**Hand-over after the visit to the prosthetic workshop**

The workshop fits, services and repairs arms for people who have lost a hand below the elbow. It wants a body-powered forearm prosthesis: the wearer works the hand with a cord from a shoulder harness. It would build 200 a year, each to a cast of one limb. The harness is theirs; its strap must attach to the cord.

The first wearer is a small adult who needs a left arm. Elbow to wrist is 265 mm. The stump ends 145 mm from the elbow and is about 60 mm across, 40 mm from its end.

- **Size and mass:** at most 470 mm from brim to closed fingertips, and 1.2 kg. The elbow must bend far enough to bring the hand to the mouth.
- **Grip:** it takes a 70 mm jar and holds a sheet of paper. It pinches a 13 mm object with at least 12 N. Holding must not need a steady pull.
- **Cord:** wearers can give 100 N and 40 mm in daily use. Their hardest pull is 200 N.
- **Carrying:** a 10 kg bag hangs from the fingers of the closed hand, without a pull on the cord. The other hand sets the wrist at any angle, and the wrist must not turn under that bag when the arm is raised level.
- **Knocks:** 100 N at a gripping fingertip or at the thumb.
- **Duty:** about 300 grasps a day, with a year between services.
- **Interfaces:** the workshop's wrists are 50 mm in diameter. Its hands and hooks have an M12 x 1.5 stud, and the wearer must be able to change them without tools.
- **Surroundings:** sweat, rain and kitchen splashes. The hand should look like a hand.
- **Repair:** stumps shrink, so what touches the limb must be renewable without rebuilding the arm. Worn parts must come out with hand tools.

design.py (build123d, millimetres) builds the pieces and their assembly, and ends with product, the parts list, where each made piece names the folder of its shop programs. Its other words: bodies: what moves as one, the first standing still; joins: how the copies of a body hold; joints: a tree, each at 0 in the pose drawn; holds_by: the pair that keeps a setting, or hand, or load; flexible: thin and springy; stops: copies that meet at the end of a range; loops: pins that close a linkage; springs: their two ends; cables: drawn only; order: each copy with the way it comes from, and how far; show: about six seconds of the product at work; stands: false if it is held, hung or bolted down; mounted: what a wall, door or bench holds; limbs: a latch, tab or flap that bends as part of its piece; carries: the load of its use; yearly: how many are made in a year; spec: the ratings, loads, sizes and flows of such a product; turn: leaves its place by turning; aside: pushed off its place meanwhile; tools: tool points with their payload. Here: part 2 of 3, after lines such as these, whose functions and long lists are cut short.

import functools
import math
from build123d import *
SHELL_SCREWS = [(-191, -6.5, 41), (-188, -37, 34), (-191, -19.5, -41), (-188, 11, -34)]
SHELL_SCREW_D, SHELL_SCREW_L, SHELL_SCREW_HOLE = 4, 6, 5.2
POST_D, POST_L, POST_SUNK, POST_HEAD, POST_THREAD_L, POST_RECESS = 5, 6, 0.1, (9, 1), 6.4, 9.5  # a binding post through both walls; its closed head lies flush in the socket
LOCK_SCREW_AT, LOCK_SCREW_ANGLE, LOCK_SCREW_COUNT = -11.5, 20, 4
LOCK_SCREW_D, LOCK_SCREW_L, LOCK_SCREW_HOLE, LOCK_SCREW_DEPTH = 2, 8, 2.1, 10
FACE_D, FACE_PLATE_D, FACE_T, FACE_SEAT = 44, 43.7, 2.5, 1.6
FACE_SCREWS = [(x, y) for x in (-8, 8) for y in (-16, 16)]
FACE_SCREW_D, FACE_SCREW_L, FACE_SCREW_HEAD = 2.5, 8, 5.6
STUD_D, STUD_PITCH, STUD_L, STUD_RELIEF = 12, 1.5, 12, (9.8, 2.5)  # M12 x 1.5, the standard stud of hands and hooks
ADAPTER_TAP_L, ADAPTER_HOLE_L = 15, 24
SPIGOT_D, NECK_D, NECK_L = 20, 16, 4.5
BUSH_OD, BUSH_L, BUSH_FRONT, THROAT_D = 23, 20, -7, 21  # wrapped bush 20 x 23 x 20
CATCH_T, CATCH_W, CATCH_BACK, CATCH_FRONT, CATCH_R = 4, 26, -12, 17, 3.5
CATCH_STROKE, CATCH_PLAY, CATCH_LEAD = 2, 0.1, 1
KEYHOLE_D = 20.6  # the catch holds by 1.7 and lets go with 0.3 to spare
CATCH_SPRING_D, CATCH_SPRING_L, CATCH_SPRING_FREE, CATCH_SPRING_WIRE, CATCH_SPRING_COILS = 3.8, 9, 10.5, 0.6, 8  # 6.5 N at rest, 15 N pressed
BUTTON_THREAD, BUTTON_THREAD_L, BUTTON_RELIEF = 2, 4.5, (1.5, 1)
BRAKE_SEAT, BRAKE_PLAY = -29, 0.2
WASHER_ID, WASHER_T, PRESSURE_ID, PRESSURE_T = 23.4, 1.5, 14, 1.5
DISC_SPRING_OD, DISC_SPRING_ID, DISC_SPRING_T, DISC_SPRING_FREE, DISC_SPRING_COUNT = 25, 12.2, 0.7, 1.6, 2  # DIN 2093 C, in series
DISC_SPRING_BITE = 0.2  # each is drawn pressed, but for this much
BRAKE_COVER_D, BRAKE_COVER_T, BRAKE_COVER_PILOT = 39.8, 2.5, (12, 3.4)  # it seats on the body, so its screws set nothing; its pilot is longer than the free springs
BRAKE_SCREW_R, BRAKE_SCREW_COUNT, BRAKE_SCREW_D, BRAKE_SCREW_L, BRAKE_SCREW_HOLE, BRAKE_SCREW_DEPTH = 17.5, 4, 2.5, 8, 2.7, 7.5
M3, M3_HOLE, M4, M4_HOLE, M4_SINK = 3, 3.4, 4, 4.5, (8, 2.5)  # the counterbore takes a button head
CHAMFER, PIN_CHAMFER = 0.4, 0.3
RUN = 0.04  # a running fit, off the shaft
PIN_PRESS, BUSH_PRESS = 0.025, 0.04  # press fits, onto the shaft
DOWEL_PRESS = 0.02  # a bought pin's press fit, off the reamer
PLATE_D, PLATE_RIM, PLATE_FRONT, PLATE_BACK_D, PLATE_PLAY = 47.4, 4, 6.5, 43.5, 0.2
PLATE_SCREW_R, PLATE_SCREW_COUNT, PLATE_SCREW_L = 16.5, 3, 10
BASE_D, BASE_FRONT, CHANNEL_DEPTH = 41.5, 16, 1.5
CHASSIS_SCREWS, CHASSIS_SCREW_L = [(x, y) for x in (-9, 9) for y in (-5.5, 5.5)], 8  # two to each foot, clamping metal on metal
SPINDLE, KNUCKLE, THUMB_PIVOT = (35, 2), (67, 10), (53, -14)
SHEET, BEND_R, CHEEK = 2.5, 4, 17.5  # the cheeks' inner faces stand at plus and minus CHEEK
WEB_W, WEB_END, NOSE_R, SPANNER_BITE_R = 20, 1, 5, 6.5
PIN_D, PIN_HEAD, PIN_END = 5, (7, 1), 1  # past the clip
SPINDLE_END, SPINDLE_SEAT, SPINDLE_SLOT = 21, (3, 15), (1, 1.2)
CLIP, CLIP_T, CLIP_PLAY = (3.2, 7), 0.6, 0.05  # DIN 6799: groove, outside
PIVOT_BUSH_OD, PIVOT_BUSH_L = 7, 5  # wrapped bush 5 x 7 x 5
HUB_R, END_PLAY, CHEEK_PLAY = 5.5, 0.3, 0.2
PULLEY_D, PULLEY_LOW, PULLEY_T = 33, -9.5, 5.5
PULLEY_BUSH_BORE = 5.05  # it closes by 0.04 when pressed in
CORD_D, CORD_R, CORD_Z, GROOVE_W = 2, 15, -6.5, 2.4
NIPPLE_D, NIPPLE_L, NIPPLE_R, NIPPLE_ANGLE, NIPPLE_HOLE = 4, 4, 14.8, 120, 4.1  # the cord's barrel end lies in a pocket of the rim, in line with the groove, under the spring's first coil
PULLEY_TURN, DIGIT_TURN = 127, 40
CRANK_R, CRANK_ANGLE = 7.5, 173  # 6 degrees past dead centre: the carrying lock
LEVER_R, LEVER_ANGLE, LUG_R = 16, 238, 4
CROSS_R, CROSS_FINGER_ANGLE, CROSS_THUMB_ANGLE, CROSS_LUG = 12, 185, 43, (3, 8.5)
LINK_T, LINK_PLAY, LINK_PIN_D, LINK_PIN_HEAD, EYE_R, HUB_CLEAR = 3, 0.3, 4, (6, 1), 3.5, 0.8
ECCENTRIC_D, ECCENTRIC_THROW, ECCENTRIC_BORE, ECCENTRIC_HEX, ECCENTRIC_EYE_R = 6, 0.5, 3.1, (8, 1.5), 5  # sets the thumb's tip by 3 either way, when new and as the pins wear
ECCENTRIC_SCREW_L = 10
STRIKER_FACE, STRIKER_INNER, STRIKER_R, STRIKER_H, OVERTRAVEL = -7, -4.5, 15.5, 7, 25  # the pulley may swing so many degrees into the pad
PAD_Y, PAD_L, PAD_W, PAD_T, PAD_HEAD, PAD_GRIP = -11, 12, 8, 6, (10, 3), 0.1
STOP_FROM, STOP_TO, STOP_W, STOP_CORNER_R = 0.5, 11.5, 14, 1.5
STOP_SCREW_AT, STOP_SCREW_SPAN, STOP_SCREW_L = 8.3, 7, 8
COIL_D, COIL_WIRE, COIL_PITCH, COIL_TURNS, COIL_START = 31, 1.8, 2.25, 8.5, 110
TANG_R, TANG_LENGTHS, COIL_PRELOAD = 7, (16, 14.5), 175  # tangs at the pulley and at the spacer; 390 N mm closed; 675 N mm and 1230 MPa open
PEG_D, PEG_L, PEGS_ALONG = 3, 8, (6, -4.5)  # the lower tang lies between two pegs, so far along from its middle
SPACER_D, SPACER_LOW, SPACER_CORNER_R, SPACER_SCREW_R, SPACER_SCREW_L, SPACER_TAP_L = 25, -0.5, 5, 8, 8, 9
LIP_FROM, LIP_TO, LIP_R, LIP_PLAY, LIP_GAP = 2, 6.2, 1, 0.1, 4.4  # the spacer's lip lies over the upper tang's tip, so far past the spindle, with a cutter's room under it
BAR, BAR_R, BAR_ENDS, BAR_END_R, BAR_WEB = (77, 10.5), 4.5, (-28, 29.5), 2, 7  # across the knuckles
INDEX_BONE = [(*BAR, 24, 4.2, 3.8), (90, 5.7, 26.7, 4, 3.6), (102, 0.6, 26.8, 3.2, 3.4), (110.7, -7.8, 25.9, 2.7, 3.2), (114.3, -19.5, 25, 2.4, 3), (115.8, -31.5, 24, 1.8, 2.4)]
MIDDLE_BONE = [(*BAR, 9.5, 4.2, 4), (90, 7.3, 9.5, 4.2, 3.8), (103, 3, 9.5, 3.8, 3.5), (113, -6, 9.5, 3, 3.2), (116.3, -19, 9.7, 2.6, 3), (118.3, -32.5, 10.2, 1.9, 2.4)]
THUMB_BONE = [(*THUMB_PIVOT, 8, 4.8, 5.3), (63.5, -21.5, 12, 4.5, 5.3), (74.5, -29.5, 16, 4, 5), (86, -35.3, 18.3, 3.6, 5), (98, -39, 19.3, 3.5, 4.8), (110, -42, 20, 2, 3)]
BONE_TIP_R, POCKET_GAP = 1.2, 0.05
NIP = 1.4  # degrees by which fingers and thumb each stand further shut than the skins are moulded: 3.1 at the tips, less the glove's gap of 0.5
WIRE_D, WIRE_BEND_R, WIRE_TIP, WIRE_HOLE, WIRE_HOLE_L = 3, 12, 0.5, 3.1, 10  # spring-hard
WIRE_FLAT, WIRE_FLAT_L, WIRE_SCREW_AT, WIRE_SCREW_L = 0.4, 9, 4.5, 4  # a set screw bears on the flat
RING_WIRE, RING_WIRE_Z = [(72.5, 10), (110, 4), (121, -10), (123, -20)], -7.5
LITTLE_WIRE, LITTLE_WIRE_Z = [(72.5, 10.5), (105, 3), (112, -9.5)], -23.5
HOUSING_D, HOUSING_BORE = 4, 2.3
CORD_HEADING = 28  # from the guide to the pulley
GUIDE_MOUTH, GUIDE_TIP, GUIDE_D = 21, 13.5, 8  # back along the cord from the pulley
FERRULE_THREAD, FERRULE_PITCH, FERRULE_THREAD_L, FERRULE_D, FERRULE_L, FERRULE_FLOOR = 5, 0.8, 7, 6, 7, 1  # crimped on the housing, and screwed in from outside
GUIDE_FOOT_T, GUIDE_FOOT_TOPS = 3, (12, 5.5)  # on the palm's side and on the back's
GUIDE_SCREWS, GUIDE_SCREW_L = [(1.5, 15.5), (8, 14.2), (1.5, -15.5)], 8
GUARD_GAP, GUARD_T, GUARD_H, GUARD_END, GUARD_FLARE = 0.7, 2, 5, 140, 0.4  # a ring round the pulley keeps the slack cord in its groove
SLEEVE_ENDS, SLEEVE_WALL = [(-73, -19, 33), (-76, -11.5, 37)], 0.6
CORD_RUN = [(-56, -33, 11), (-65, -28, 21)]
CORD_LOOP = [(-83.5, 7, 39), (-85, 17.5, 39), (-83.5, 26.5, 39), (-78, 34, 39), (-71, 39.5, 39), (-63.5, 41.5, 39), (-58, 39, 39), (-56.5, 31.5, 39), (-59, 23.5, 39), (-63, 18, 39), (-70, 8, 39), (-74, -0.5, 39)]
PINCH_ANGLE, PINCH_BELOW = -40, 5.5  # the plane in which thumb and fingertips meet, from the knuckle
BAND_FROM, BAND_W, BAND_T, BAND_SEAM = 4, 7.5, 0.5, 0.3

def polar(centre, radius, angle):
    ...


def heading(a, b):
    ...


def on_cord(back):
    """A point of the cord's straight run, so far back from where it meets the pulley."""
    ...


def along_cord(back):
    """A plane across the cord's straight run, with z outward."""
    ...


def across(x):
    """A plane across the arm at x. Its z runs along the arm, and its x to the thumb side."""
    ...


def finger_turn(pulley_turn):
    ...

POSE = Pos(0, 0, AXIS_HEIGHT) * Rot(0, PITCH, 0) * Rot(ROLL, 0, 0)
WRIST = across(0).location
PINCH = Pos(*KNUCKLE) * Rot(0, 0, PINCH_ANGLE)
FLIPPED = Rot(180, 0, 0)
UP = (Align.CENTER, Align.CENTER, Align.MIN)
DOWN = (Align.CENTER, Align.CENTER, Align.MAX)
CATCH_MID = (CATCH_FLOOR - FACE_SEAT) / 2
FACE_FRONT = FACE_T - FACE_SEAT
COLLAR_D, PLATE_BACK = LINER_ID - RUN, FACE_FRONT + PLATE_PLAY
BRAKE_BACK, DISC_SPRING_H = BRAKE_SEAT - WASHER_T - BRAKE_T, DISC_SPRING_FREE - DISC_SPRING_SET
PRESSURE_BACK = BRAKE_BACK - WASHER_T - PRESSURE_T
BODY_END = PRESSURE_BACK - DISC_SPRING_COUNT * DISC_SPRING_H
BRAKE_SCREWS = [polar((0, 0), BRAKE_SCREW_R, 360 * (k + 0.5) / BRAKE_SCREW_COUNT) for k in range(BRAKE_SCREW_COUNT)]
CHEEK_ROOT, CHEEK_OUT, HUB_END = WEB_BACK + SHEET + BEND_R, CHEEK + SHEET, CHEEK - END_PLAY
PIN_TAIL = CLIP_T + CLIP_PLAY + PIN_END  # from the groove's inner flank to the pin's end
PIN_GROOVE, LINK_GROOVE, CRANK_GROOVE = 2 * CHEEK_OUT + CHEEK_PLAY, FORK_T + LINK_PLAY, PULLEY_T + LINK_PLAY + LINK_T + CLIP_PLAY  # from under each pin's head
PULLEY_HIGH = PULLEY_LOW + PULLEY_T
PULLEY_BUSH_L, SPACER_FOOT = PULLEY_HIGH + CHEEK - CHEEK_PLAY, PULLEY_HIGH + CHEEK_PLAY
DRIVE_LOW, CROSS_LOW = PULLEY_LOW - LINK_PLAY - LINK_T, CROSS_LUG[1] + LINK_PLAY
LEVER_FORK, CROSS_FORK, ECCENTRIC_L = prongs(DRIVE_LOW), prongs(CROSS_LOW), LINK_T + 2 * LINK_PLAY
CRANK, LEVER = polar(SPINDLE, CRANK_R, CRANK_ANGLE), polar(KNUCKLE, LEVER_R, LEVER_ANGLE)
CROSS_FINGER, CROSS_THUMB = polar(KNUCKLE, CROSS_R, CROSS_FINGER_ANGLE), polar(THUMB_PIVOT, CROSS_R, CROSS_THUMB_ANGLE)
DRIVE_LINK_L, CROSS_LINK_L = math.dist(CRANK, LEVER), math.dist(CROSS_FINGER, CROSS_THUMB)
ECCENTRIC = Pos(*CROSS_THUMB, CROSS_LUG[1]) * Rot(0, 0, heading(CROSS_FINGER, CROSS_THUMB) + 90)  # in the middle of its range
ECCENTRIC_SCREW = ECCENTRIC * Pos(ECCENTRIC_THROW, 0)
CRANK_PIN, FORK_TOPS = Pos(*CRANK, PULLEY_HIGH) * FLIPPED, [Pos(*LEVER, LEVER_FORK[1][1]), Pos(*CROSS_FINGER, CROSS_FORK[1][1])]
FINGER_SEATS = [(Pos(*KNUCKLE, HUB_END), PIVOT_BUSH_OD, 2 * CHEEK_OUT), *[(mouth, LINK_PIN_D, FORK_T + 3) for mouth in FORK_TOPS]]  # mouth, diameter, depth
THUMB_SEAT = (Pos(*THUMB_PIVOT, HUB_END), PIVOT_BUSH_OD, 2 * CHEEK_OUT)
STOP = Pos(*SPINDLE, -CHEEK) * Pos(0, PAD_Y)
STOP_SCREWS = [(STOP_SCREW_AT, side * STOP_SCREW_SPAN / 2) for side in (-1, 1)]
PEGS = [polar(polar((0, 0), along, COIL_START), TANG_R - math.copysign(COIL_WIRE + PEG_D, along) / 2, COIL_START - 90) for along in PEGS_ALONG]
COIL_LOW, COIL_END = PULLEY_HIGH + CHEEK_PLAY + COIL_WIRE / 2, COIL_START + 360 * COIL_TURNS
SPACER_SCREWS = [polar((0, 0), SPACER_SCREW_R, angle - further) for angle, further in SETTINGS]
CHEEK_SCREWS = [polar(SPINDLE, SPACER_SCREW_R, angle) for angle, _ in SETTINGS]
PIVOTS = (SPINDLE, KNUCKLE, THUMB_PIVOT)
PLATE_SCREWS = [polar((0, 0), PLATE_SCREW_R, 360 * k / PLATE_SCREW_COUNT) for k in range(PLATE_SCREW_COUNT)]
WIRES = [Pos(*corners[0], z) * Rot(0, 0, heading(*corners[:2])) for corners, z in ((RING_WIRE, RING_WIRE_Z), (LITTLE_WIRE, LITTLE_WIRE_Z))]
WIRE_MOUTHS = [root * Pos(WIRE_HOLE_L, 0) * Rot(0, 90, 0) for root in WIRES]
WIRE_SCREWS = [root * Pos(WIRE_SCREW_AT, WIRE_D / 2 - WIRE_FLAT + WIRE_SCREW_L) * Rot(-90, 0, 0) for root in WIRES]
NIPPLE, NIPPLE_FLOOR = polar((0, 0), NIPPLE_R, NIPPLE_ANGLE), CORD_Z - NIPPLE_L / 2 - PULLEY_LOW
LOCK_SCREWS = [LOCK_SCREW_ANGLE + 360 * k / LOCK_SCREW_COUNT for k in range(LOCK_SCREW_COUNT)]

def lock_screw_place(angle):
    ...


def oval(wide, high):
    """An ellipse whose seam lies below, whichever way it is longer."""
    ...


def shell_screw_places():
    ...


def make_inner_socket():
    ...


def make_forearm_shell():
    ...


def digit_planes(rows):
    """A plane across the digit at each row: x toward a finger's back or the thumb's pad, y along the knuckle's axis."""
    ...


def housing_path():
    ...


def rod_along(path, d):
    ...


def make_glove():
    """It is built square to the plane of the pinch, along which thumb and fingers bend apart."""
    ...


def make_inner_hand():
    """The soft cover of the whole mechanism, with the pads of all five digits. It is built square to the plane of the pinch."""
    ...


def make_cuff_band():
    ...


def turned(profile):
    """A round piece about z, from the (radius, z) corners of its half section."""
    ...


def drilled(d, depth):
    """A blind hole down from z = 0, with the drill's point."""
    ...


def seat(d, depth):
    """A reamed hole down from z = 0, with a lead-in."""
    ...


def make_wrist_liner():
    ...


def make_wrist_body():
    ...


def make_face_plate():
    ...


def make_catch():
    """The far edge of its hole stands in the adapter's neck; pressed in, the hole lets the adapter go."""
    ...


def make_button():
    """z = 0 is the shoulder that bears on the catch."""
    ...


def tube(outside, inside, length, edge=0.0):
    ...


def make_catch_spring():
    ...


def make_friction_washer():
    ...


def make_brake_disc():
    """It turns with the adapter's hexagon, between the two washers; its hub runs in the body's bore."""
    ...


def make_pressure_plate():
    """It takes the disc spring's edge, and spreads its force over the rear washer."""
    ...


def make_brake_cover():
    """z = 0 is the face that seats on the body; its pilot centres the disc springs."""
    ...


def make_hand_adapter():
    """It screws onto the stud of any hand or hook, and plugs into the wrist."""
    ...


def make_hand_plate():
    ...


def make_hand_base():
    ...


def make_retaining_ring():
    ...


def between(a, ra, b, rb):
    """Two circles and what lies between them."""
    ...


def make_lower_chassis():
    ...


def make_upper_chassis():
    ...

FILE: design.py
# ---- Grip mechanism

def striker_outline():
    with BuildSketch() as striker:
        Circle(STRIKER_R)
        with Locations((STRIKER_FACE, STRIKER_INNER)):
            Rectangle(PULLEY_D, PULLEY_D, align=Align.MAX, mode=Mode.INTERSECT)
    return striker.sketch


def make_pulley():
    r, bore, c = PULLEY_D / 2, PIVOT_BUSH_OD / 2, PIN_CHAMFER
    with BuildPart() as pulley:
        add(turned([(bore + c, 0), (r, 0), (r, PULLEY_T - c), (r - c, PULLEY_T), (bore + c, PULLEY_T), (bore, PULLEY_T - c), (bore, c)]))
        with BuildSketch(Plane.XZ), Locations((CORD_R - CORD_D / 2 + PULLEY_D / 4, CORD_Z - PULLEY_LOW)):
            SlotOverall(PULLEY_D / 2, GROOVE_W)
        revolve(axis=Axis.Z, mode=Mode.SUBTRACT)
        extrude(striker_outline(), amount=STRIKER_H, dir=(0, 0, -1))
        with Locations((*polar((0, 0), CRANK_R, CRANK_ANGLE), PULLEY_T)):
            add(seat(LINK_PIN_D, 2 * PULLEY_T), mode=Mode.SUBTRACT)
        with Locations(*PEGS):
            Hole((PEG_D - DOWEL_PRESS) / 2, 2 * PULLEY_T)
        with Locations((*NIPPLE, NIPPLE_FLOOR)):
            Cylinder(NIPPLE_HOLE / 2, PULLEY_T, align=UP, mode=Mode.SUBTRACT)
    return pulley.part


def pad_outline(grip=0.0):
    """From the striker's face to the head that hangs in the stop block."""
    with BuildSketch() as pad:
        with Locations((STRIKER_FACE, 0)):
            Rectangle(PAD_L - PAD_HEAD[1] / 2, PAD_W + grip, align=(Align.MIN, Align.CENTER))
        with Locations((STRIKER_FACE + PAD_L - PAD_HEAD[1] / 2, 0)):
            SlotOverall(PAD_HEAD[0] + grip, PAD_HEAD[1], rotation=90)
    return pad.sketch


def make_stop_pad():
    with BuildPart() as pad:
        extrude(pad_outline(PAD_GRIP), amount=PAD_T)
    return pad.part


def stop_outline():
    with BuildSketch() as stop:
        with Locations(((STOP_FROM + STOP_TO) / 2, 0)):
            RectangleRounded(STOP_TO - STOP_FROM, STOP_W, STOP_CORNER_R)
    return stop.sketch


def make_stop_block():
    with BuildPart() as block:
        extrude(stop_outline(), amount=PAD_T)
        extrude(pad_outline(), amount=PAD_T, mode=Mode.SUBTRACT)
        with Locations(*STOP_SCREWS):
            Hole(M3 / 2, 2 * PAD_T)
    return block.part


def make_pulley_bush():
    return tube(PIVOT_BUSH_OD + BUSH_PRESS, PULLEY_BUSH_BORE, PULLEY_BUSH_L, PIN_CHAMFER)


def lip_gap():
    """The middle line of the room under the spacer's lip, and round the lip's nose. x runs along the upper tang toward its knee."""
    level, out = TANG_R + COIL_WIRE / 2 + LIP_PLAY - LIP_GAP / 2, LIP_GAP / 2 - LIP_FROM
    with BuildLine() as line:
        FilletPolyline((-LIP_TO, level), (out, level), (out, SPACER_D / 2), radius=LIP_R + LIP_GAP / 2)
    return line.wire()


def spacer_outline():
    """Round for the coil. The upper tang bears on a flat at its knee and under a lip at its tip, so that it cannot turn off the flat."""
    with BuildSketch() as outline:
        Circle(SPACER_D / 2)
        with Locations((LIP_GAP / 2 - LIP_FROM, TANG_R - COIL_WIRE / 2)):
            Rectangle(COIL_D, COIL_D, align=Align.MIN, mode=Mode.SUBTRACT)
        SlotArc(lip_gap(), LIP_GAP, mode=Mode.SUBTRACT)
        fillet(outline.vertices().sort_by_distance((SPACER_D / 2, TANG_R))[0], SPACER_CORNER_R)
        fillet(outline.vertices().sort_by(Axis.Y)[-1], LIP_R)
    return outline.sketch.rotate(Axis.Z, COIL_END)


def make_spring_spacer():
    """A screwdriver in the spindle's slot turns it and winds the spring; a screw through the upper cheek then holds it."""
    with BuildPart() as spacer:
        with BuildSketch(Plane.XY.offset(SPACER_LOW)):
            add(spacer_outline())
        extrude(amount=CHEEK - SPACER_LOW)
        with Locations((0, 0, SPACER_FOOT)):
            Cylinder(PIVOT_BUSH_OD / 2, SPACER_LOW - SPACER_FOOT, align=UP)
        with Locations((0, 0, CHEEK)):
            add(seat(PIN_D, 2 * CHEEK), mode=Mode.SUBTRACT)
        with Locations(*[(x, y, CHEEK) for x, y in SPACER_SCREWS]):
            add(drilled(M3, SPACER_TAP_L), mode=Mode.SUBTRACT)
    return spacer.part


def make_spindle():
    r, tight, end, c = (PIN_D - RUN) / 2, (PIN_D + PIN_PRESS) / 2, SPINDLE_END, PIN_CHAMFER
    with BuildPart() as spindle:
        add(turned([(0, -end), (r - c, -end), (r, c - end), (r, SPINDLE_SEAT[0]), (tight, SPINDLE_SEAT[0]), (tight, SPINDLE_SEAT[1]), (r, SPINDLE_SEAT[1]), (r, end - c), (r - c, end), (0, end)]))
        with Locations((0, 0, end)):
            Box(2 * PIN_D, *SPINDLE_SLOT, align=DOWN, mode=Mode.SUBTRACT)
    return spindle.part


def clip_end(d, groove):
    """Corners of a pin's end, from the groove for its clip outward."""
    r, root, end = (d - RUN) / 2, CLIP[0] / 2, groove + PIN_TAIL
    return [(r, groove), (root, groove), (root, end - PIN_END), (r, end - PIN_END), (r, end - PIN_CHAMFER), (r - PIN_CHAMFER, end), (0, end)]


def headed_pin(d, head, groove, pressed=0.0):
    """A pin from under its head at z = 0 to its clip; for the length pressed it is tight in its hole."""
    r, back, tight, c = head[0] / 2, -head[1], (d + PIN_PRESS) / 2, PIN_CHAMFER
    fit = [(tight, 0), (tight, pressed)] if pressed else []
    return turned([(0, back), (r - c, back), (r, back + c), (r, 0), *fit, ((d - RUN) / 2, pressed), *clip_end(d, groove)])


def make_pivot_pin():
    return headed_pin(PIN_D, PIN_HEAD, PIN_GROOVE, SHEET)


def make_crank_pin():
    return headed_pin(LINK_PIN_D, LINK_PIN_HEAD, CRANK_GROOVE, PULLEY_T)


def make_link_pin():
    return headed_pin(LINK_PIN_D, LINK_PIN_HEAD, LINK_GROOVE)


def make_eccentric():
    """The cross link's journal on the thumb. A spanner turns it, and its screw clamps it."""
    with BuildPart() as eccentric:
        Cylinder((ECCENTRIC_D - RUN) / 2, ECCENTRIC_L, align=UP)
        with BuildSketch(Plane.XY.offset(ECCENTRIC_L)):
            RegularPolygon(ECCENTRIC_HEX[0] / 2, 6, major_radius=False)
        extrude(amount=ECCENTRIC_HEX[1])
        with Locations((ECCENTRIC_THROW, 0)):
            Hole(ECCENTRIC_BORE / 2, ECCENTRIC_SCREW_L)
    return eccentric.part


@functools.cache
def coil_path():
    """The closing spring's wire: the coil, then the knee and the tang at the pulley and at the spacer."""
    coil = Edge.make_helix(COIL_PITCH, COIL_PITCH * COIL_TURNS, COIL_D / 2).rotate(Axis.Z, COIL_START)
    edges = [coil]
    for t, way, length in zip((0, 1), (-1, 1), TANG_LENGTHS):
        p, along = coil @ t, (coil % t) * way
        inward = -Vector(p.X, p.Y, 0).normalized()
        knee = p + (inward + along) * TANG_R
        edges += [Edge.make_tangent_arc(p, along, knee), Edge.make_line(knee, knee + inward * length)]
    return edges


def make_closing_spring():
    coil, *tangs = coil_path()
    arcs = round(4 * COIL_TURNS)
    return rod_along(Wire([*tangs, *[coil.trim(k / arcs, (k + 1) / arcs) for k in range(arcs)]]), COIL_WIRE)


def make_drive_link():
    """It hooks round the spindle, so that crank and link can pass their dead centre and lock the closed hand."""
    furthest = polar(SPINDLE, CRANK_R, CRANK_ANGLE + OVERTRAVEL)
    over = heading(furthest, SPINDLE) - heading(furthest, LEVER)
    centre, end = polar((0, 0), CRANK_R, over), (DRIVE_LINK_L, 0)
    lean = heading(centre, end) + math.degrees(math.acos(CRANK_R / math.dist(centre, end)))
    crank, lever = polar(SPINDLE, CRANK_R, CRANK_ANGLE - PULLEY_TURN), polar(KNUCKLE, LEVER_R, LEVER_ANGLE + finger_turn(PULLEY_TURN))
    with BuildPart() as link:
        with BuildSketch():
            SlotArc(Edge.make_circle(CRANK_R, Plane(centre), lean, 180 + over), 2 * EYE_R)
            add(between(polar(centre, CRANK_R, lean), EYE_R, end, EYE_R))
            with Locations((0, 0), end):
                Circle(LINK_PIN_D / 2, mode=Mode.SUBTRACT)
            with Locations(polar((0, 0), math.dist(crank, KNUCKLE), heading(crank, KNUCKLE) - heading(crank, lever))):
                Circle(HUB_R + HUB_CLEAR, mode=Mode.SUBTRACT)  # clears the knuckle's hub in the open hand
        extrude(amount=LINK_T)
    return link.part


def make_cross_link():
    with BuildPart() as link:
        with BuildSketch():
            add(between((0, 0), EYE_R, (CROSS_LINK_L, 0), ECCENTRIC_EYE_R))
            Circle(LINK_PIN_D / 2, mode=Mode.SUBTRACT)
            with Locations((CROSS_LINK_L, 0)):
                Circle(ECCENTRIC_D / 2, mode=Mode.SUBTRACT)
        extrude(amount=LINK_T)
    return link.part


def bone(rows):
    with BuildPart() as form:
        for row, plane in zip(rows, digit_planes(rows)):
            with BuildSketch(plane):
                add(oval(*row[3:]))
        loft()
        fillet(form.faces().filter_by(GeomType.PLANE).sort_by(SortBy.AREA)[0].edges(), BONE_TIP_R)
    return form.part


def nipped(rows, pivot, side):
    """A bone's sections as the shut hand holds it; side is the way that it closes."""
    return [(*polar(pivot, math.dist(pivot, row[:2]), heading(pivot, row) + side * NIP), *row[2:]) for row in rows]


def lug(pivot, pin, low, high):
    with BuildPart() as arm:
        with BuildSketch(Plane.XY.offset(low)):
            add(between(pivot, HUB_R - CHAMFER, pin, LUG_R))
        extrude(amount=high - low)
    return arm.part


def finger_casting():
    with BuildPart() as casting:
        with Locations((*BAR, BAR_ENDS[0])):
            Cylinder(BAR_R, BAR_ENDS[1] - BAR_ENDS[0], align=UP)
        fillet(casting.edges().filter_by(GeomType.CIRCLE), BAR_END_R)
        with BuildSketch():
            add(between(KNUCKLE, BAR_WEB / 2, BAR, BAR_WEB / 2))
            with Locations(KNUCKLE):
                Circle(HUB_R)
        extrude(amount=HUB_END, both=True)
        add([lug(KNUCKLE, pin, *prong) for pin, fork in ((LEVER, LEVER_FORK), (CROSS_FINGER, CROSS_FORK)) for prong in fork])
        add([bone(nipped(rows, KNUCKLE, -1)) for rows in (INDEX_BONE, MIDDLE_BONE)])
    return casting.part


def make_finger_block():
    with BuildPart() as block:
        add(finger_casting())
        for mouth, d, depth in FINGER_SEATS:
            with Locations(mouth):
                add(seat(d, depth), mode=Mode.SUBTRACT)
        with Locations(*WIRE_MOUTHS):
            add(drilled(WIRE_HOLE, WIRE_HOLE_L), mode=Mode.SUBTRACT)
        with Locations(*WIRE_SCREWS):
            Hole(M3 / 2, WIRE_SCREW_L + WIRE_D / 2 - WIRE_FLAT)
    return block.part


def thumb_casting():
    with BuildPart() as casting:
        with Locations(THUMB_PIVOT):
            Cylinder(HUB_R, 2 * HUB_END)
        add(lug(THUMB_PIVOT, tuple(ECCENTRIC_SCREW.position)[:2], *CROSS_LUG))
        add(bone(nipped(THUMB_BONE, THUMB_PIVOT, 1)))
    return casting.part


def make_thumb():
    with BuildPart() as thumb:
        add(thumb_casting())
        with Locations(THUMB_SEAT[0]):
            add(seat(*THUMB_SEAT[1:]), mode=Mode.SUBTRACT)
        with Locations(ECCENTRIC_SCREW):
            Hole(M3 / 2, ECCENTRIC_SCREW_L)
    return thumb.part


def wire_corners(corners):
    """A finger wire's corners, with its root at the origin and its first leg along x."""
    return [polar((0, 0), math.dist(corners[0], corner), heading(corners[0], corner) - heading(*corners[:2])) for corner in corners]


def wire_path(corners):
    with BuildLine() as path:
        FilletPolyline(*wire_corners(corners), radius=WIRE_BEND_R)
    return path.wire()


def finger_wire(corners):
    with BuildPart() as wire:
        add(rod_along(wire_path(corners), WIRE_D))
        chamfer(wire.faces().filter_by(GeomType.PLANE).edges(), WIRE_TIP)
        with Locations((0, WIRE_D / 2 - WIRE_FLAT)):
            Box(WIRE_FLAT_L, WIRE_D, WIRE_D, align=(Align.MIN, Align.MIN, Align.CENTER), mode=Mode.SUBTRACT)
    return wire.part


def make_ring_wire():
    return finger_wire(RING_WIRE)


def make_little_wire():
    return finger_wire(LITTLE_WIRE)


def cord_guard():
    """A wall from the guide's nose along the cord, and on round the pulley to the second foot."""
    r, start, edge = PULLEY_D / 2 + GUARD_GAP + GUARD_T / 2, CORD_HEADING - 90, WEB_W / 2 + 2 * CHEEK_PLAY
    nose = polar(polar(SPINDLE, r + GUARD_FLARE, start), -GUIDE_TIP - GUARD_T / 2, CORD_HEADING)
    with BuildSketch() as guard:
        with Locations(SPINDLE):
            Circle(r + GUARD_T / 2)
        Polygon(SPINDLE, *[polar(SPINDLE, 2 * r, angle) for angle in (GUARD_END, 180, 240, start)], align=None, mode=Mode.SUBTRACT)
        add(between(polar(SPINDLE, r, start), GUARD_T / 2, nose, GUARD_T / 2))
        Polygon((BASE_FRONT, edge), (SPINDLE[0], edge), polar(SPINDLE, r + GUARD_T / 2, GUARD_END - 30), (BASE_FRONT, edge + GUIDE_D - 1.5), align=None)
        with Locations(THUMB_PIVOT):
            Circle(HUB_R + END_PLAY, mode=Mode.SUBTRACT)
    return guard.sketch


def make_cord_guide():
    edge, run = WEB_W / 2 + 2 * CHEEK_PLAY, along_cord(GUIDE_TIP)
    with BuildPart() as guide:
        with BuildSketch(across(BASE_FRONT)):
            for side, low, top in zip((1, -1), (CORD_Z - GUIDE_D / 2, CORD_Z - GUARD_H / 2), GUIDE_FOOT_TOPS):
                with Locations((low, side * (edge + BASE_D / 2))):
                    Rectangle(top - low, BASE_D, align=(Align.MIN, Align.CENTER))
            Circle(BASE_D / 2 - 2 * CHAMFER, mode=Mode.INTERSECT)
        extrude(amount=GUIDE_FOOT_T)
        with BuildSketch(Plane.XY.offset(CORD_Z)):
            add(cord_guard())
        extrude(amount=GUARD_H / 2, both=True)
        with BuildSketch(Plane.XY.offset(CORD_Z)):
            mouth, tip = (tuple(on_cord(back))[:2] for back in (GUIDE_MOUTH, GUIDE_TIP))
            Polygon((BASE_FRONT, -edge), (BASE_FRONT, -edge - GUIDE_D + 1.5), polar(mouth, FERRULE_D / 2 + CHAMFER, CORD_HEADING + 90), mouth, tip, (tip[0], -edge), align=None)
        extrude(amount=GUIDE_D / 2 - 0.5, both=True)
        with BuildSketch(run):
            Circle(GUIDE_D / 2)
        extrude(amount=GUIDE_MOUTH - GUIDE_TIP)
        with Locations(SPINDLE):
            Hole(PULLEY_D / 2 + GUARD_GAP, CHEEK_OUT)
        with Locations(along_cord(GUIDE_MOUTH).location):
            Cylinder(FERRULE_D / 2 + CHAMFER, 2 * FERRULE_L, align=UP, mode=Mode.SUBTRACT)
            Hole((FERRULE_THREAD - FERRULE_PITCH) / 2, GUIDE_MOUTH - GUIDE_TIP + 1)  # sintered to the thread's core size, and then tapped
        with Locations(across(BASE_FRONT).location), Locations(*GUIDE_SCREWS):
            Hole(M3_HOLE / 2, 2 * GUIDE_FOOT_T)
    return guide.part


# ---- Bought parts

def make_cord_housing():
    with BuildPart() as housing:
        with BuildSketch(Plane(housing_path() @ 0, z_dir=housing_path() % 0)):
            Circle(HOUSING_D / 2)
            Circle(HOUSING_BORE / 2, mode=Mode.SUBTRACT)
        sweep(path=housing_path())
    return housing.part


def make_ferrule():
    """z = 0 is the shoulder that bears on the guide."""
    bore, thread, tip, c = HOUSING_BORE / 2, FERRULE_THREAD / 2, -FERRULE_THREAD_L, CHAMFER
    return turned([(bore + c, tip), (thread - c, tip), (thread, tip + c), (thread, 0), (FERRULE_D / 2, 0), (FERRULE_D / 2, FERRULE_L - c), (FERRULE_D / 2 - c, FERRULE_L),
                   (HOUSING_D / 2, FERRULE_L), (HOUSING_D / 2, FERRULE_FLOOR), (bore, FERRULE_FLOOR), (bore, tip + c)])


def make_nipple():
    """The cord runs through it along x."""
    with BuildPart() as nipple:
        Cylinder(NIPPLE_D / 2, NIPPLE_L)
        with Locations(Rot(0, 90, 0)):
            Hole(CORD_D / 2, NIPPLE_D)
    return nipple.part


def make_disc_spring():
    """Its inner edge lies on z = 0, and its outer edge points up."""
    outer, inner, top = DISC_SPRING_OD / 2, DISC_SPRING_ID / 2, DISC_SPRING_H + DISC_SPRING_BITE
    return turned([(inner, 0), (outer, top - DISC_SPRING_T), (outer, top), (inner, DISC_SPRING_T)])


def make_loop_sleeve():
    with BuildPart() as sleeve:
        with BuildSketch():
            SlotCenterToCenter(CORD_D, CORD_D + 2 * SLEEVE_WALL)
            SlotCenterToCenter(CORD_D, CORD_D, mode=Mode.SUBTRACT)
        extrude(amount=math.dist(*SLEEVE_ENDS))
    return sleeve.part


def make_post():
    """z = 0 is its open end."""
    r, thread, head, back = POST_D / 2, SHELL_SCREW_D / 2, POST_HEAD[0] / 2, -POST_L - POST_HEAD[1]
    return turned([(thread, 0), (r, 0), (r, -POST_L), (head, -POST_L), (head, back + CHAMFER), (head - 2 * CHAMFER, back), (0, back), (0, -POST_THREAD_L), (thread, -POST_THREAD_L)])


def screw(d, length, head, key):
    """A screw with a hexagon socket; head lists the (radius, z) corners from the shank up."""
    top = head[-1][1]
    with BuildPart() as piece:
        add(turned([(0, -length), (0.39 * d, -length), (d / 2, 0.11 * d - length), *head, (0, top)]))
        with BuildSketch(Plane.XY.offset(top)):
            RegularPolygon(key / 2, 6, major_radius=False)
        extrude(amount=-0.6 * key, mode=Mode.SUBTRACT)
    return piece.part


def cap_screw(d, length):
    head = (1.5 * d + 1) / 2
    return screw(d, length, [(d / 2, 0), (head, 0), (head, 0.9 * d), (0.9 * head, d)], d - 0.5)


def set_screw(d, length, key):
    return screw(d, length, [(d / 2, 0)], key)


def button_screw(d, length):
    head, rim, high, key = 0.95 * d, 0.08 * d, 0.55 * d, 0.625 * d
    with BuildPart() as piece:
        with BuildSketch(Plane.XZ):
            with BuildLine():
                Polyline((0.4 * d, high), (0, high), (0, -length), (0.39 * d, -length), (d / 2, 0.11 * d - length), (d / 2, 0), (head, 0), (head, rim))
                RadiusArc((head, rim), (0.4 * d, high), -1.1 * d)
            make_face()
        revolve(axis=Axis.Z)
        with BuildSketch(Plane.XY.offset(high)):
            RegularPolygon(key / 2, 6, major_radius=False)
        extrude(amount=-0.6 * key, mode=Mode.SUBTRACT)
    return piece.part


def dowel(d, length):
    return turned([(0, 0), (0.4 * d, 0), (d / 2, 0.1 * d), (d / 2, length - 0.1 * d), (0.4 * d, length), (0, length)])


def e_clip(groove, outside):
    with BuildPart() as clip:
        with BuildSketch():
            Circle(outside / 2)
            Circle(groove / 2, mode=Mode.SUBTRACT)
            Rectangle(outside, 0.85 * groove, align=(Align.MIN, Align.CENTER), mode=Mode.SUBTRACT)
        extrude(amount=CLIP_T)
    return clip.part


if __name__ == "__main__":
    UNIT = POSE * WRIST
    radial = Rot(0, 90, 0)
    lock_screw, wire_screw = set_screw(LOCK_SCREW_D, LOCK_SCREW_L, 0.9), set_screw(M3, WIRE_SCREW_L, 1.5)
    face_screw = screw(FACE_SCREW_D, FACE_SCREW_L, [(FACE_SCREW_D / 2, (FACE_SCREW_D - FACE_SCREW_HEAD) / 2), (FACE_SCREW_HEAD / 2, 0)], 1.5)
    shell_screw, brake_screw = button_screw(SHELL_SCREW_D, SHELL_SCREW_L), cap_screw(BRAKE_SCREW_D, BRAKE_SCREW_L)
    plate_screw, chassis_screw = button_screw(M4, PLATE_SCREW_L), button_screw(M4, CHASSIS_SCREW_L)
    guide_screw, stop_screw = button_screw(M3, GUIDE_SCREW_L), button_screw(M3, STOP_SCREW_L)
    post, friction_washer, disc_spring = make_post(), make_friction_washer(), make_disc_spring()
    pivot_pin, link_pin, clip = make_pivot_pin(), make_link_pin(), e_clip(*CLIP)
    pivot_bush, peg = tube(PIVOT_BUSH_OD, PIN_D, PIVOT_BUSH_L, 0.2), dowel(PEG_D, PEG_L)
    link_clips = [*[top * FLIPPED * Pos(0, 0, LINK_GROOVE) for top in FORK_TOPS], CRANK_PIN * Pos(0, 0, CRANK_GROOVE) * Rot(0, 0, 90)]
    sleeve_way = Vector(SLEEVE_ENDS[1]) - Vector(SLEEVE_ENDS[0])
    assembly = Compound(children=[
        POSE * make_forearm_shell(),  # Forearm shell-1
        POSE * make_inner_socket(),  # Inner socket-1
        *[POSE * place * Pos(0, 0, -POST_SUNK) * post for place in shell_screw_places()],  # Socket post
        *[POSE * place * shell_screw for place in shell_screw_places()],  # Shell screw
        UNIT * make_wrist_liner(),  # Wrist liner-1
        UNIT * make_wrist_body(),  # Wrist body-1
        *[UNIT * lock_screw_place(angle) * lock_screw for angle in LOCK_SCREWS],  # Wrist screw

        UNIT * Pos(0, 0, BUSH_FRONT - BUSH_L) * tube(BUSH_OD, SPIGOT_D, BUSH_L, PIN_CHAMFER),  # Wrist bush-1
        UNIT * Pos(0, 0, CATCH_MID) * make_catch(),  # Catch-1
        UNIT * Pos(CATCH_FRONT, 0, CATCH_MID) * radial * make_button(),  # Button-1
        UNIT * Pos(CATCH_BACK - CATCH_SPRING_L, 0, CATCH_MID) * radial * make_catch_spring(),  # Catch spring-1
        UNIT * Pos(0, 0, -FACE_SEAT) * make_face_plate(),  # Face plate-1
        *[UNIT * Pos(x, y, FACE_FRONT - 0.1) * face_screw for x, y in FACE_SCREWS],  # Face screw
        *[UNIT * Pos(0, 0, z - WASHER_T) * friction_washer for z in (BRAKE_SEAT, BRAKE_BACK)],  # Friction washer
        UNIT * Pos(0, 0, BRAKE_BACK) * make_brake_disc(),  # Brake disc-1
        UNIT * Pos(0, 0, PRESSURE_BACK) * make_pressure_plate(),  # Pressure plate-1
        *[UNIT * Pos(0, 0, BODY_END + DISC_SPRING_H) * side * disc_spring for side in (Location(), FLIPPED)],  # Disc spring
        UNIT * Pos(0, 0, BODY_END) * make_brake_cover(),  # Brake cover-1
        *[UNIT * Pos(x, y, BODY_END - BRAKE_COVER_T) * FLIPPED * brake_screw for x, y in BRAKE_SCREWS],  # Brake screw
        UNIT * make_hand_adapter(),  # Hand adapter-1
        UNIT * make_hand_plate(),  # Hand plate-1
        *[UNIT * Pos(x, y, PLATE_BACK + M4_SINK[1]) * FLIPPED * plate_screw for x, y in PLATE_SCREWS],  # Plate screw
        UNIT * make_hand_base(),  # Hand base-1
        *[UNIT * Pos(x, y, PLATE_FRONT + M4_SINK[1]) * FLIPPED * chassis_screw for x, y in CHASSIS_SCREWS],  # Chassis screw
        POSE * make_lower_chassis(),  # Lower chassis-1
        POSE * make_upper_chassis(),  # Upper chassis-1
        POSE * STOP * make_stop_block(),  # Stop block-1
        POSE * STOP * make_stop_pad(),  # Stop pad-1
        *[POSE * STOP * Pos(x, y, -SHEET) * FLIPPED * stop_screw for x, y in STOP_SCREWS],  # Stop screw
        *[POSE * Pos(*pivot, -CHEEK_OUT) * pivot_pin for pivot in PIVOTS[1:]],  # Pivot pin
        *[POSE * Pos(*pivot, PIN_GROOVE - CHEEK_OUT) * Rot(0, 0, -90) * clip for pivot in PIVOTS[1:]],  # Pin clip
        POSE * Pos(*SPINDLE) * make_spindle(),  # Spindle-1
        POSE * Pos(*SPINDLE, PULLEY_LOW) * make_pulley(),  # Pulley-1
        POSE * Pos(*SPINDLE, PULLEY_HIGH - PULLEY_BUSH_L) * make_pulley_bush(),  # Pulley bush-1
        *[POSE * Pos(*SPINDLE) * Pos(x, y, SPACER_LOW - END_PLAY - PEG_L) * peg for x, y in PEGS],  # Pulley peg
        POSE * Pos(*SPINDLE) * Pos(*NIPPLE, CORD_Z) * Rot(0, 0, NIPPLE_ANGLE - 90) * make_nipple(),  # Cord nipple-1
        POSE * Pos(*SPINDLE) * make_spring_spacer(),  # Spring spacer-1
        POSE * Pos(*CHEEK_SCREWS[0], CHEEK_OUT) * button_screw(M3, SPACER_SCREW_L),  # Spacer screw-1
        POSE * Pos(*SPINDLE, COIL_LOW) * make_closing_spring(),  # Closing spring-1
        POSE * Pos(*CRANK, DRIVE_LOW) * Rot(0, 0, heading(CRANK, LEVER)) * make_drive_link(),  # Drive link-1
        POSE * make_finger_block(),  # Finger block-1
        POSE * make_thumb(),  # Thumb-1
        *[POSE * Pos(*pivot, z) * pivot_bush for pivot in PIVOTS[1:] for z in (-HUB_END, HUB_END - PIVOT_BUSH_L)],  # Pivot bush
        POSE * Pos(*CROSS_FINGER, CROSS_LOW) * Rot(0, 0, heading(CROSS_FINGER, CROSS_THUMB)) * make_cross_link(),  # Cross link-1
        *[POSE * top * FLIPPED * link_pin for top in FORK_TOPS],  # Link pin
        POSE * CRANK_PIN * make_crank_pin(),  # Crank pin-1
        *[POSE * place * clip for place in link_clips],  # Link clip
        POSE * ECCENTRIC * make_eccentric(),  # Eccentric-1
        POSE * ECCENTRIC_SCREW * Pos(0, 0, ECCENTRIC_L + ECCENTRIC_HEX[1]) * cap_screw(M3, ECCENTRIC_SCREW_L),  # Eccentric screw-1
        POSE * WIRES[0] * make_ring_wire(),  # Ring finger wire-1
        POSE * WIRES[1] * make_little_wire(),  # Little finger wire-1
        *[POSE * place * wire_screw for place in WIRE_SCREWS],  # Wire screw
        POSE * make_cord_guide(),  # Cord guide-1
        *[UNIT * Pos(x, y, BASE_FRONT + GUIDE_FOOT_T) * guide_screw for x, y in GUIDE_SCREWS],  # Guide screw
        POSE * PINCH * make_inner_hand(),  # Inner hand-1
        UNIT * Pos(0, 0, PLATE_FRONT) * make_retaining_ring(),  # Retaining ring-1
        POSE * PINCH * make_glove(),  # Glove-1
        UNIT * Pos(0, 0, BAND_FROM) * make_cuff_band(),  # Cuff band-1
        POSE * make_cord_housing(),  # Cord housing-1
        POSE * along_cord(GUIDE_MOUTH).location * make_ferrule(),  # Housing ferrule-1
        POSE * Plane(SLEEVE_ENDS[0], x_dir=sleeve_way.cross(Vector(1, 0, 0)), z_dir=sleeve_way).location * make_loop_sleeve(),  # Loop sleeve-1
    ])


def at(*point):
    """A point of the arm's frame, as the arm lies."""
    return [round(v, 3) for v in (POSE * Pos(*point)).position]


def way(*direction):
    return [round(v, 5) for v in (POSE * Pos(Vector(*direction).normalized())).position - POSE.position]


def copies(name, count, first=1):
    return [f"{name}-{k}" for k in range(first, first + count)]


def made(folder, material, finish):
    return {"folder": folder, "material": material, "finish": finish}


def put(names, direction, travel):
    return {"put": [names] if isinstance(names, str) else names, "from": way(*direction), "travel": travel}


def thread(male, d, pitch, start, end):
    return {"threads": [{"male": male, "d": d, "pitch": pitch, "from": [round(v, 3) for v in start], "to": [round(v, 3) for v in end]}]}


def bending(skin, name):
    """The two limbs of a soft skin: its fingers, and its thumb."""
    root = round((PINCH.inverse() * Pos(*THUMB_PIVOT)).position.X, 1)
    boxes = [[-KNUCKLE_FOLD, -PINCH_BELOW, -REACH], [REACH, REACH, REACH]], [[root, -REACH, 0], [REACH, -PINCH_BELOW, REACH]]
    return [{"name": f"{name} {digit}", "of": skin, "box": box, "at": at(*pivot, 0), "axis": way(axis), "range": [-0.5, DIGIT_TURN]}
            for digit, box, pivot, axis in zip(("fingers", "thumb"), boxes, (KNUCKLE, THUMB_PIVOT), (Z, -Z))]


def cord_route():
    """From the nipple round the pulley, through guide and housing, and round the harness loop."""
    groove = [(body, at(*polar(SPINDLE, CORD_R, angle), CORD_Z), way(*polar((0, 0), 1, angle - 90), 0))
              for body, angle in (("pulley", NIPPLE_ANGLE - 20), ("pulley", NIPPLE_ANGLE - 45), ("hand", NIPPLE_ANGLE - 45 - PULLEY_TURN))]
    inside = [("hand", at(*(housing_path() @ t)), way(*(-(housing_path() % t)))) for t in (1, 0.85, 0.7, 0.5, 0.25, 0)]
    start, end = map(Vector, SLEEVE_ENDS)
    along = (end - start).normalized()
    side = along.cross(Vector(1, 0, 0)).normalized() * (CORD_D / 2)
    free = [*map(Vector, CORD_RUN), start + side, end + side, *map(Vector, CORD_LOOP), end - side, start - side]
    ways = [b - a for a, b in zip([housing_path() @ 0] + free, free[1:])] + [-along]
    ways[len(CORD_RUN)], ways[len(CORD_RUN) + 1], ways[-2] = along, along, -along
    return [("pulley", at(*polar(SPINDLE, NIPPLE_R, NIPPLE_ANGLE), CORD_Z), way(*polar((0, 0), 1, NIPPLE_ANGLE - 90), 0)), *groove,
            ("hand", at(*on_cord(GUIDE_TIP)), way(*along_cord(0).z_dir)), *inside,
            *[("hand", at(*p), way(*w)) for p, w in zip(free, ways)]]


X, Y, Z = Vector(1, 0, 0), Vector(0, 1, 0), Vector(0, 0, 1)
TANG_TIPS = [Vector(*SPINDLE, COIL_LOW) + coil_path()[k] @ 1 for k in (2, 4)]
STAINLESS, SKIN, HAND_TONE = "stainless steel 303", "#d9a67e paint", "#bba068"
HOOK_KG, KNOCK, CORD_PULL = 10, 100, 200  # the rated load; a knock or snag, and the wearer's hardest pull, in N
POSTS, BRAKE_FIXINGS, CHASSIS_FIXINGS = copies("Socket post", len(SHELL_SCREWS)), copies("Brake screw", BRAKE_SCREW_COUNT), copies("Chassis screw", len(CHASSIS_SCREWS))
PLATE_FIXINGS, GUIDE_FIXINGS, STOP_FIXINGS = copies("Plate screw", PLATE_SCREW_COUNT), copies("Guide screw", len(GUIDE_SCREWS)), copies("Stop screw", len(STOP_SCREWS))
THREAD_LOCKED = [("Button-1", "Catch-1"), ("Hand adapter-1", "Hand plate-1"), *zip(copies("Shell screw", len(POSTS)), POSTS),
                 *[(part, "Wrist body-1") for part in copies("Wrist screw", LOCK_SCREW_COUNT) + copies("Face screw", len(FACE_SCREWS)) + BRAKE_FIXINGS],
                 *[(part, "Hand base-1") for part in PLATE_FIXINGS + GUIDE_FIXINGS], *[(part, "Stop block-1") for part in STOP_FIXINGS],
                 *[(part, "Lower chassis-1" if x < 0 else "Upper chassis-1") for part, (x, _) in zip(CHASSIS_FIXINGS, CHASSIS_SCREWS)],
                 *[(part, "Finger block-1") for part in copies("Wire screw", 2)], ("Spacer screw-1", "Spring spacer-1"), ("Eccentric screw-1", "Thumb-1")]
KNUCKLE_FOLD, REACH, POST_WAY = 12, 80, 35

product = {
    "name": "Body-powered forearm prosthesis",
    "yearly": 200,
    "pieces": {
        "Forearm shell": made("forearm_shell", "PA12", SKIN),
        "Inner socket": made("inner_socket", "PA12", "#cc9668 paint"),
        "Wrist liner": made("wrist_liner", "stainless steel 304", "stainless steel"),
        "Wrist body": made("wrist_body", "aluminium 6061-T6", "polished aluminium"),
        "Catch": {**made("catch", "stainless steel 420", "stainless steel"), **thread(False, BUTTON_THREAD, 0.4, (CATCH_FRONT, 0, 0), (CATCH_STROKE + KEYHOLE_D / 2, 0, 0))},
        "Button": {**made("button", STAINLESS, "polished stainless steel"), **thread(True, BUTTON_THREAD, 0.4, (0, 0, -BUTTON_RELIEF[1]), (0, 0, -BUTTON_THREAD_L))},
        "Catch spring": made("catch_spring", "stainless steel 304", "stainless steel"),
        "Face plate": made("face_plate", "stainless steel 304", "stainless steel"),
        "Friction washer": made("friction_washer", "phenolic laminate", "#6b4423 plastic"),
        "Brake disc": made("brake_disc", STAINLESS, "stainless steel"),
        "Pressure plate": made("pressure_plate", "stainless steel 304", "stainless steel"),
        "Brake cover": made("brake_cover", STAINLESS, "stainless steel"),
        "Hand adapter": {**made("hand_adapter", STAINLESS, "stainless steel"), **thread(False, STUD_D, STUD_PITCH, (0, 0, PLATE_BACK), (0, 0, PLATE_BACK - ADAPTER_TAP_L))},
        "Hand plate": {**made("hand_plate", STAINLESS, "blackened stainless steel"), **thread(True, STUD_D, STUD_PITCH, (0, 0, PLATE_BACK - STUD_RELIEF[1]), (0, 0, PLATE_BACK - STUD_L))},
        "Hand base": made("hand_base", "aluminium 6061-T6", "aluminium"),
        "Lower chassis": made("lower_chassis", "structural steel S355", "zinc steel"),
        "Upper chassis": made("upper_chassis", "structural steel S355", "zinc steel"),
        "Stop block": made("stop_block", "structural steel S355", "zinc steel"),
        "Stop pad": made("stop_pad", "rubber NBR", "black rubber"),
        "Pivot pin": made("pivot_pin", STAINLESS, "stainless steel"),
        "Spindle": made("spindle", STAINLESS, "stainless steel"),
        "Pulley": made("pulley", STAINLESS, "stainless steel"),
        "Pulley bush": made("pulley_bush", "phosphor bronze", "bronze"),
        "Spring spacer": made("spring_spacer", "aluminium 6061-T6", "aluminium"),
        "Closing spring": made("closing_spring", "spring steel", "blackened steel"),
        "Crank pin": made("crank_pin", STAINLESS, "stainless steel"),
        "Link pin": made("link_pin", STAINLESS, "stainless steel"),
        "Eccentric": made("eccentric", "phosphor bronze", "bronze"),
        "Drive link": made("drive_link", "alloy steel 42CrMo4", "zinc steel"),
        "Cross link": made("cross_link", "alloy steel 42CrMo4", "zinc steel"),
        "Finger block": made("finger_block", "aluminium A356", "aluminium"),
        "Thumb": made("thumb", "aluminium A356", "aluminium"),
        "Ring finger wire": made("ring_finger_wire", "stainless spring steel 301", "stainless steel"),
        "Little finger wire": made("little_finger_wire", "stainless spring steel 301", "stainless steel"),
        "Cord guide": {**made("cord_guide", "PA12", "white plastic"), **thread(False, FERRULE_THREAD, FERRULE_PITCH, on_cord(GUIDE_MOUTH), on_cord(GUIDE_TIP))},
        "Inner hand": made("inner_hand", "silicone", f"{HAND_TONE} rubber"),
        "Retaining ring": made("retaining_ring", "stainless steel 304", "stainless steel"),
        "Glove": made("glove", "silicone", f"{HAND_TONE} rubber"),
        "Cuff band": made("cuff_band", "PET", "clear"),
        "Shell screw": {"bought": "ISO7380 M4x6", "finish": "stainless steel"},
        "Socket post": {"bought": "binding post M4, knurled barrel 5 x 6, closed flat head 9", "material": "stainless steel", "finish": "stainless steel", "grams": 0.8,
                        **thread(False, SHELL_SCREW_D, 0.7, (0, 0, 0), (0, 0, -POST_THREAD_L))},
        "Wrist screw": {"bought": "ISO4026 M2x8", "finish": "blackened steel"},
        "Wrist bush": {"bought": "wrapped composite bush 20 x 23 x 20", "material": "mild steel strip with sintered bronze and PTFE lining", "finish": "tin-plated steel", "grams": 15.2},
        "Face screw": {"bought": "ISO10642 M2.5x8", "finish": "stainless steel"},
        "Disc spring": {"bought": "disc spring DIN 2093 C, 25 x 12.2 x 0.7, 600 N", "material": "spring steel 51CrV4", "finish": "phosphated, dark grey", "grams": 2.1, "flexible": True},
        "Brake screw": {"bought": "ISO4762 M2.5x8", "finish": "stainless steel"},
        "Plate screw": {"bought": "ISO7380 M4x10", "finish": "stainless steel"},
        "Chassis screw": {"bought": "ISO7380 M4x8", "finish": "stainless steel"},
        **{name: {"bought": "ISO7380 M3x8", "finish": "stainless steel"} for name in ("Guide screw", "Stop screw", "Spacer screw")},
        "Eccentric screw": {"bought": "ISO4762 M3x10", "finish": "stainless steel"},
        "Wire screw": {"bought": "ISO4026 M3x4", "finish": "stainless steel"},
        "Pulley peg": {"bought": "ISO2338 3x8", "finish": "stainless steel"},
        **{name: {"bought": "DIN6799 3.2", "finish": "stainless steel"} for name in ("Pin clip", "Link clip")},
        "Pivot bush": {"bought": "wrapped composite bush 5 x 7 x 5", "material": "mild steel strip with sintered bronze and PTFE lining", "finish": "tin-plated steel", "grams": 0.71},
        "Cord nipple": {"bought": "crimp-on barrel nipple 4 x 4 for 2 mm cord", "material": "brass", "finish": "brass", "grams": 0.32},
        "Cord housing": {"bought": "close-wound stainless cable housing 4 x 2.3, 72 long", "material": "stainless steel", "finish": "#807c72 stainless steel", "grams": 3.9},
        "Housing ferrule": {"bought": "crimp-on threaded ferrule M5 for 4 mm cable housing", "material": "brass", "finish": "nickel", "grams": 1.7,
                            **thread(True, FERRULE_THREAD, FERRULE_PITCH, (0, 0, 0), (0, 0, -FERRULE_THREAD_L))},
        "Loop sleeve": {"bought": "oval crimp sleeve for 2 mm cord", "material": "brass", "finish": "#6b6550 nickel", "grams": 0.5},
    },
    "bodies": {
        "forearm": ["Forearm shell-1"],
        "catch": ["Catch-1", "Button-1"],
        "hand": ["Hand plate-1", "Hand adapter-1", "Brake disc-1", *PLATE_FIXINGS, "Hand base-1", *CHASSIS_FIXINGS, "Lower chassis-1", "Upper chassis-1", "Stop block-1", "Stop pad-1", *STOP_FIXINGS,
                 *copies("Pivot pin", 2), *copies("Pin clip", 2), "Spindle-1", "Spring spacer-1", "Spacer screw-1", "Closing spring-1", "Cord guide-1", *GUIDE_FIXINGS, "Inner hand-1",
                 "Retaining ring-1", "Glove-1", "Cuff band-1", "Housing ferrule-1", "Cord housing-1", "Loop sleeve-1"],  # the housing bends, and the sleeve travels with the cord
        "pulley": ["Pulley-1", "Pulley bush-1", *copies("Pulley peg", 2), "Crank pin-1", "Link clip-3", "Cord nipple-1"],
        "drive link": ["Drive link-1"],
        "fingers": ["Finger block-1", *copies("Pivot bush", 2), *copies("Link pin", 2), *copies("Link clip", 2), "Ring finger wire-1", "Little finger wire-1", *copies("Wire screw", 2)],
        "cross link": ["Cross link-1"],
        "thumb": ["Thumb-1", *copies("Pivot bush", 2, 3), "Eccentric-1", "Eccentric screw-1"],
    },
    "joins": [
        *[[part, "Inner socket-1", "press"] for part in POSTS],  # knurled
        ["Wrist liner-1", "Forearm shell-1", "glue"],
        *[[part, seat, "glue"] for part, seat in THREAD_LOCKED],  # medium threadlocker, which a key undoes
        ["Wrist bush-1", "Wrist body-1", "press"],
        *[[pin, "Lower chassis-1", "press"] for pin in copies("Pivot pin", 2)],
        ["Stop pad-1", "Stop block-1", "press"],
        ["Spindle-1", "Spring spacer-1", "press"],
        *[[part, "Pulley-1", "press"] for part in ("Pulley bush-1", *copies("Pulley peg", 2), "Crank pin-1")],
        *[[part, "Finger block-1", "press"] for part in copies("Pivot bush", 2)],
        *[[part, "Thumb-1", "press"] for part in copies("Pivot bush", 2, 3)],
        ["Housing ferrule-1", "Cord housing-1", "crimp"],
        ["Inner hand-1", "Hand base-1", "press"],
        ["Retaining ring-1", "Inner hand-1", "press"],
        ["Glove-1", "Hand plate-1", "press"],  # stretched on, and held down by the band
        ["Cuff band-1", "Glove-1", "press"],
    ],
    "joints": [
        {"name": "wrist", "type": "hinge", "on": "forearm", "moves": "hand", "at": at(0, 0, 0), "axis": way(X), "holds_by": ["Friction washer-2", "Brake disc-1"]},
        {"name": "release", "type": "slide", "on": "forearm", "moves": "catch", "at": at(CATCH_MID, 0, 0), "axis": way(-Z), "range": [0, CATCH_STROKE]},
        {"name": "pulley", "type": "hinge", "on": "hand", "moves": "pulley", "at": at(*SPINDLE, CORD_Z), "axis": way(-Z), "range": [0, PULLEY_TURN]},
        {"name": "drive link", "type": "hinge", "on": "pulley", "moves": "drive link", "at": at(*CRANK, DRIVE_LOW + LINK_T / 2), "axis": way(Z)},
        {"name": "fingers", "type": "hinge", "on": "hand", "moves": "fingers", "at": at(*KNUCKLE, 0), "axis": way(Z)},
        {"name": "cross link", "type": "hinge", "on": "fingers", "moves": "cross link", "at": at(*CROSS_FINGER, CROSS_LOW + LINK_T / 2), "axis": way(Z)},
        {"name": "thumb", "type": "hinge", "on": "hand", "moves": "thumb", "at": at(*THUMB_PIVOT, 0), "axis": way(-Z)},
    ],
    "loops": [
        {"between": ["drive link", "fingers"], "at": at(*LEVER, DRIVE_LOW + LINK_T / 2), "axis": way(Z)},
        {"between": ["cross link", "thumb"], "at": at(*CROSS_THUMB, CROSS_LOW + LINK_T / 2), "axis": way(Z)},
        # No pins at these four: the skins are carried by the bones and wires inside them
        *[{"between": pair, "type": "ball", "at": at(*rows[-2][:3])} for digit, rows in (("fingers", INDEX_BONE), ("thumb", THUMB_BONE))
          for pair in ([f"soft {digit}", digit], [f"glove {digit}", f"soft {digit}"])],
    ],
    "stops": [
        {"joint": "pulley", "at": 0, "between": ["Pulley-1", "Stop pad-1"]},
        {"joint": "pulley", "at": PULLEY_TURN, "between": ["Finger block-1", "Lower chassis-1"]},
        *[{"joint": "release", "at": end, "between": ["Catch-1", "Wrist body-1"]} for end in (0, CATCH_STROKE)],
    ],
    "springs": [
        {"copy": "Catch spring-1", "from": ["forearm", at(CATCH_MID, 0, CATCH_BACK - CATCH_SPRING_L)], "to": ["catch", at(CATCH_MID, 0, CATCH_BACK)]},
        {"copy": "Closing spring-1", "from": ["hand", at(*TANG_TIPS[1])], "to": ["pulley", at(*TANG_TIPS[0])]},
    ],
    "limbs": [*bending("Glove-1", "glove"), *bending("Inner hand-1", "soft")],  # the soft skins stretch with the digits inside them, and have no hinge or gap
    # No electrics: the wearer's harness pulls the one nylon cord, 33 mm for the full opening of 81. Before friction that takes
    # 26 N at the start and 77 N at the end: 45 for the spring, 25 for the glove and 7 for the slit inner hand, in silicone of Shore A 25
    "cables": [{"d": CORD_D, "finish": "#e4ddd0 plastic", "through": cord_route()}],
    "order": [
        {"put": ["Forearm shell-1"]},
        put("Wrist liner-1", X, 25),  # bonded with its holes in line with the shell's
        {**put("Inner socket-1", (-1, -0.5, 0), 20), "turn": {"at": at(-180.5, -290, 0), "axis": way(0, 0.25, 1), "angle": 35}},
        *[{"put": [part], "path": [[round(POST_WAY * v, 3) for v in way(-Plane(place).z_dir)], [round(2 * REACH * v, 3) for v in way(-1, -0.2, 0.3)]]} for part, place in zip(POSTS, shell_screw_places())],
        *[put(f"Shell screw-{k + 1}", Plane(place).z_dir, 15) for k, place in enumerate(shell_screw_places())],
        {"group": "wrist", "steps": [
            {"put": ["Wrist body-1"]},
            put("Wrist bush-1", -X, 35),
            *[put(part, -X, 15) for part in ("Friction washer-1", "Brake disc-1", "Friction washer-2", "Pressure plate-1")],
            {"group": "cover", "steps": [{"put": ["Brake cover-1"]}, *[put(part, X, 10) for part in reversed(copies("Disc spring", DISC_SPRING_COUNT))]]},
            put("@cover", -X, 15),
            put(BRAKE_FIXINGS, -X, 12),
            {"group": "catch", "steps": [{"put": ["Catch-1"]}, put("Button-1", Z, 15)]},  # tightened by its shank, in a collet
            put("@catch", X, 10),
            put("Catch spring-1", X, 10),
            put("Face plate-1", X, 10),
            put(copies("Face screw", 4), X, 12),
        ]},
        put("@wrist", X, 40),  # greased, not bonded: without its four screws it draws out again
        *[put(f"Wrist screw-{k + 1}", (0, *polar((0, 0), 1, angle + 90)), 12) for k, angle in enumerate(LOCK_SCREWS)],
        {"group": "hand", "steps": [
            {"put": ["Hand base-1"]},
            put("Cord guide-1", X, 10),
            put(GUIDE_FIXINGS, X, 15),
            {"group": "chassis", "steps": [
                {"put": ["Lower chassis-1"]},
                put(copies("Pivot pin", 2), -Z, 45),
                put("Stop block-1", Z, 10),
                put(STOP_FIXINGS, -Z, 12),
                put("Stop pad-1", Z, 10),
            ]},
            put("@chassis", -Z, 45),
            put(CHASSIS_FIXINGS[:2], -X, 15),
            {"group": "fingers", "steps": [
                {"put": ["Finger block-1"]},
                put("Pivot bush-1", -Z, 10),
                put("Pivot bush-2", Z, 10),
                *[put(f"{name} finger wire-1", Plane(root).x_dir, 15) for name, root in zip(("Ring", "Little"), WIRES)],
                *[put(f"Wire screw-{k + 1}", Plane(place).z_dir, 8) for k, place in enumerate(WIRE_SCREWS)],
            ]},
            put("@fingers", Z, 55),
            put("Drive link-1", (-1, 3, 0), 20),
            put("Link pin-1", Z, 15),
            put("Link clip-1", -X, 7),
            {"group": "thumb", "steps": [{"put": ["Thumb-1"]}, put("Pivot bush-3", -Z, 10), put("Pivot bush-4", Z, 10)]},
            put("@thumb", Z, 50),
            put("Cross link-1", (*polar((0, 0), 1, CROSS_THUMB_ANGLE + 90), 0), 15),
            put("Link pin-2", Z, 15),
            put("Link clip-2", -X, 7),
            put("Eccentric-1", Z, 15),
            put("Eccentric screw-1", Z, 15),  # tightened once the spring is wound, with the shut bones of thumb and index finger holding an 8 mm gauge; later, through the inner hand
            {"group": "spindle", "steps": [
                {"put": ["Spring spacer-1"]},
                put("Spindle-1", Z, 40),
                put("Closing spring-1", -Z, 45),
                {"group": "pulley", "steps": [
                    {"put": ["Pulley-1"]},
                    put("Pulley bush-1", -Z, 15),
                    put("Crank pin-1", Z, 15),
                    put(copies("Pulley peg", 2), Z, 15),
                    put("Cord nipple-1", Z, 10),  # crimped on the cord, which is then laid in the groove and threaded through the guide
                ]},
                put("@pulley", -Z, 25),
            ]},
            put("@spindle", Z, 50),
            put("Link clip-3", Y, 15),
            put("Upper chassis-1", Z, 35),
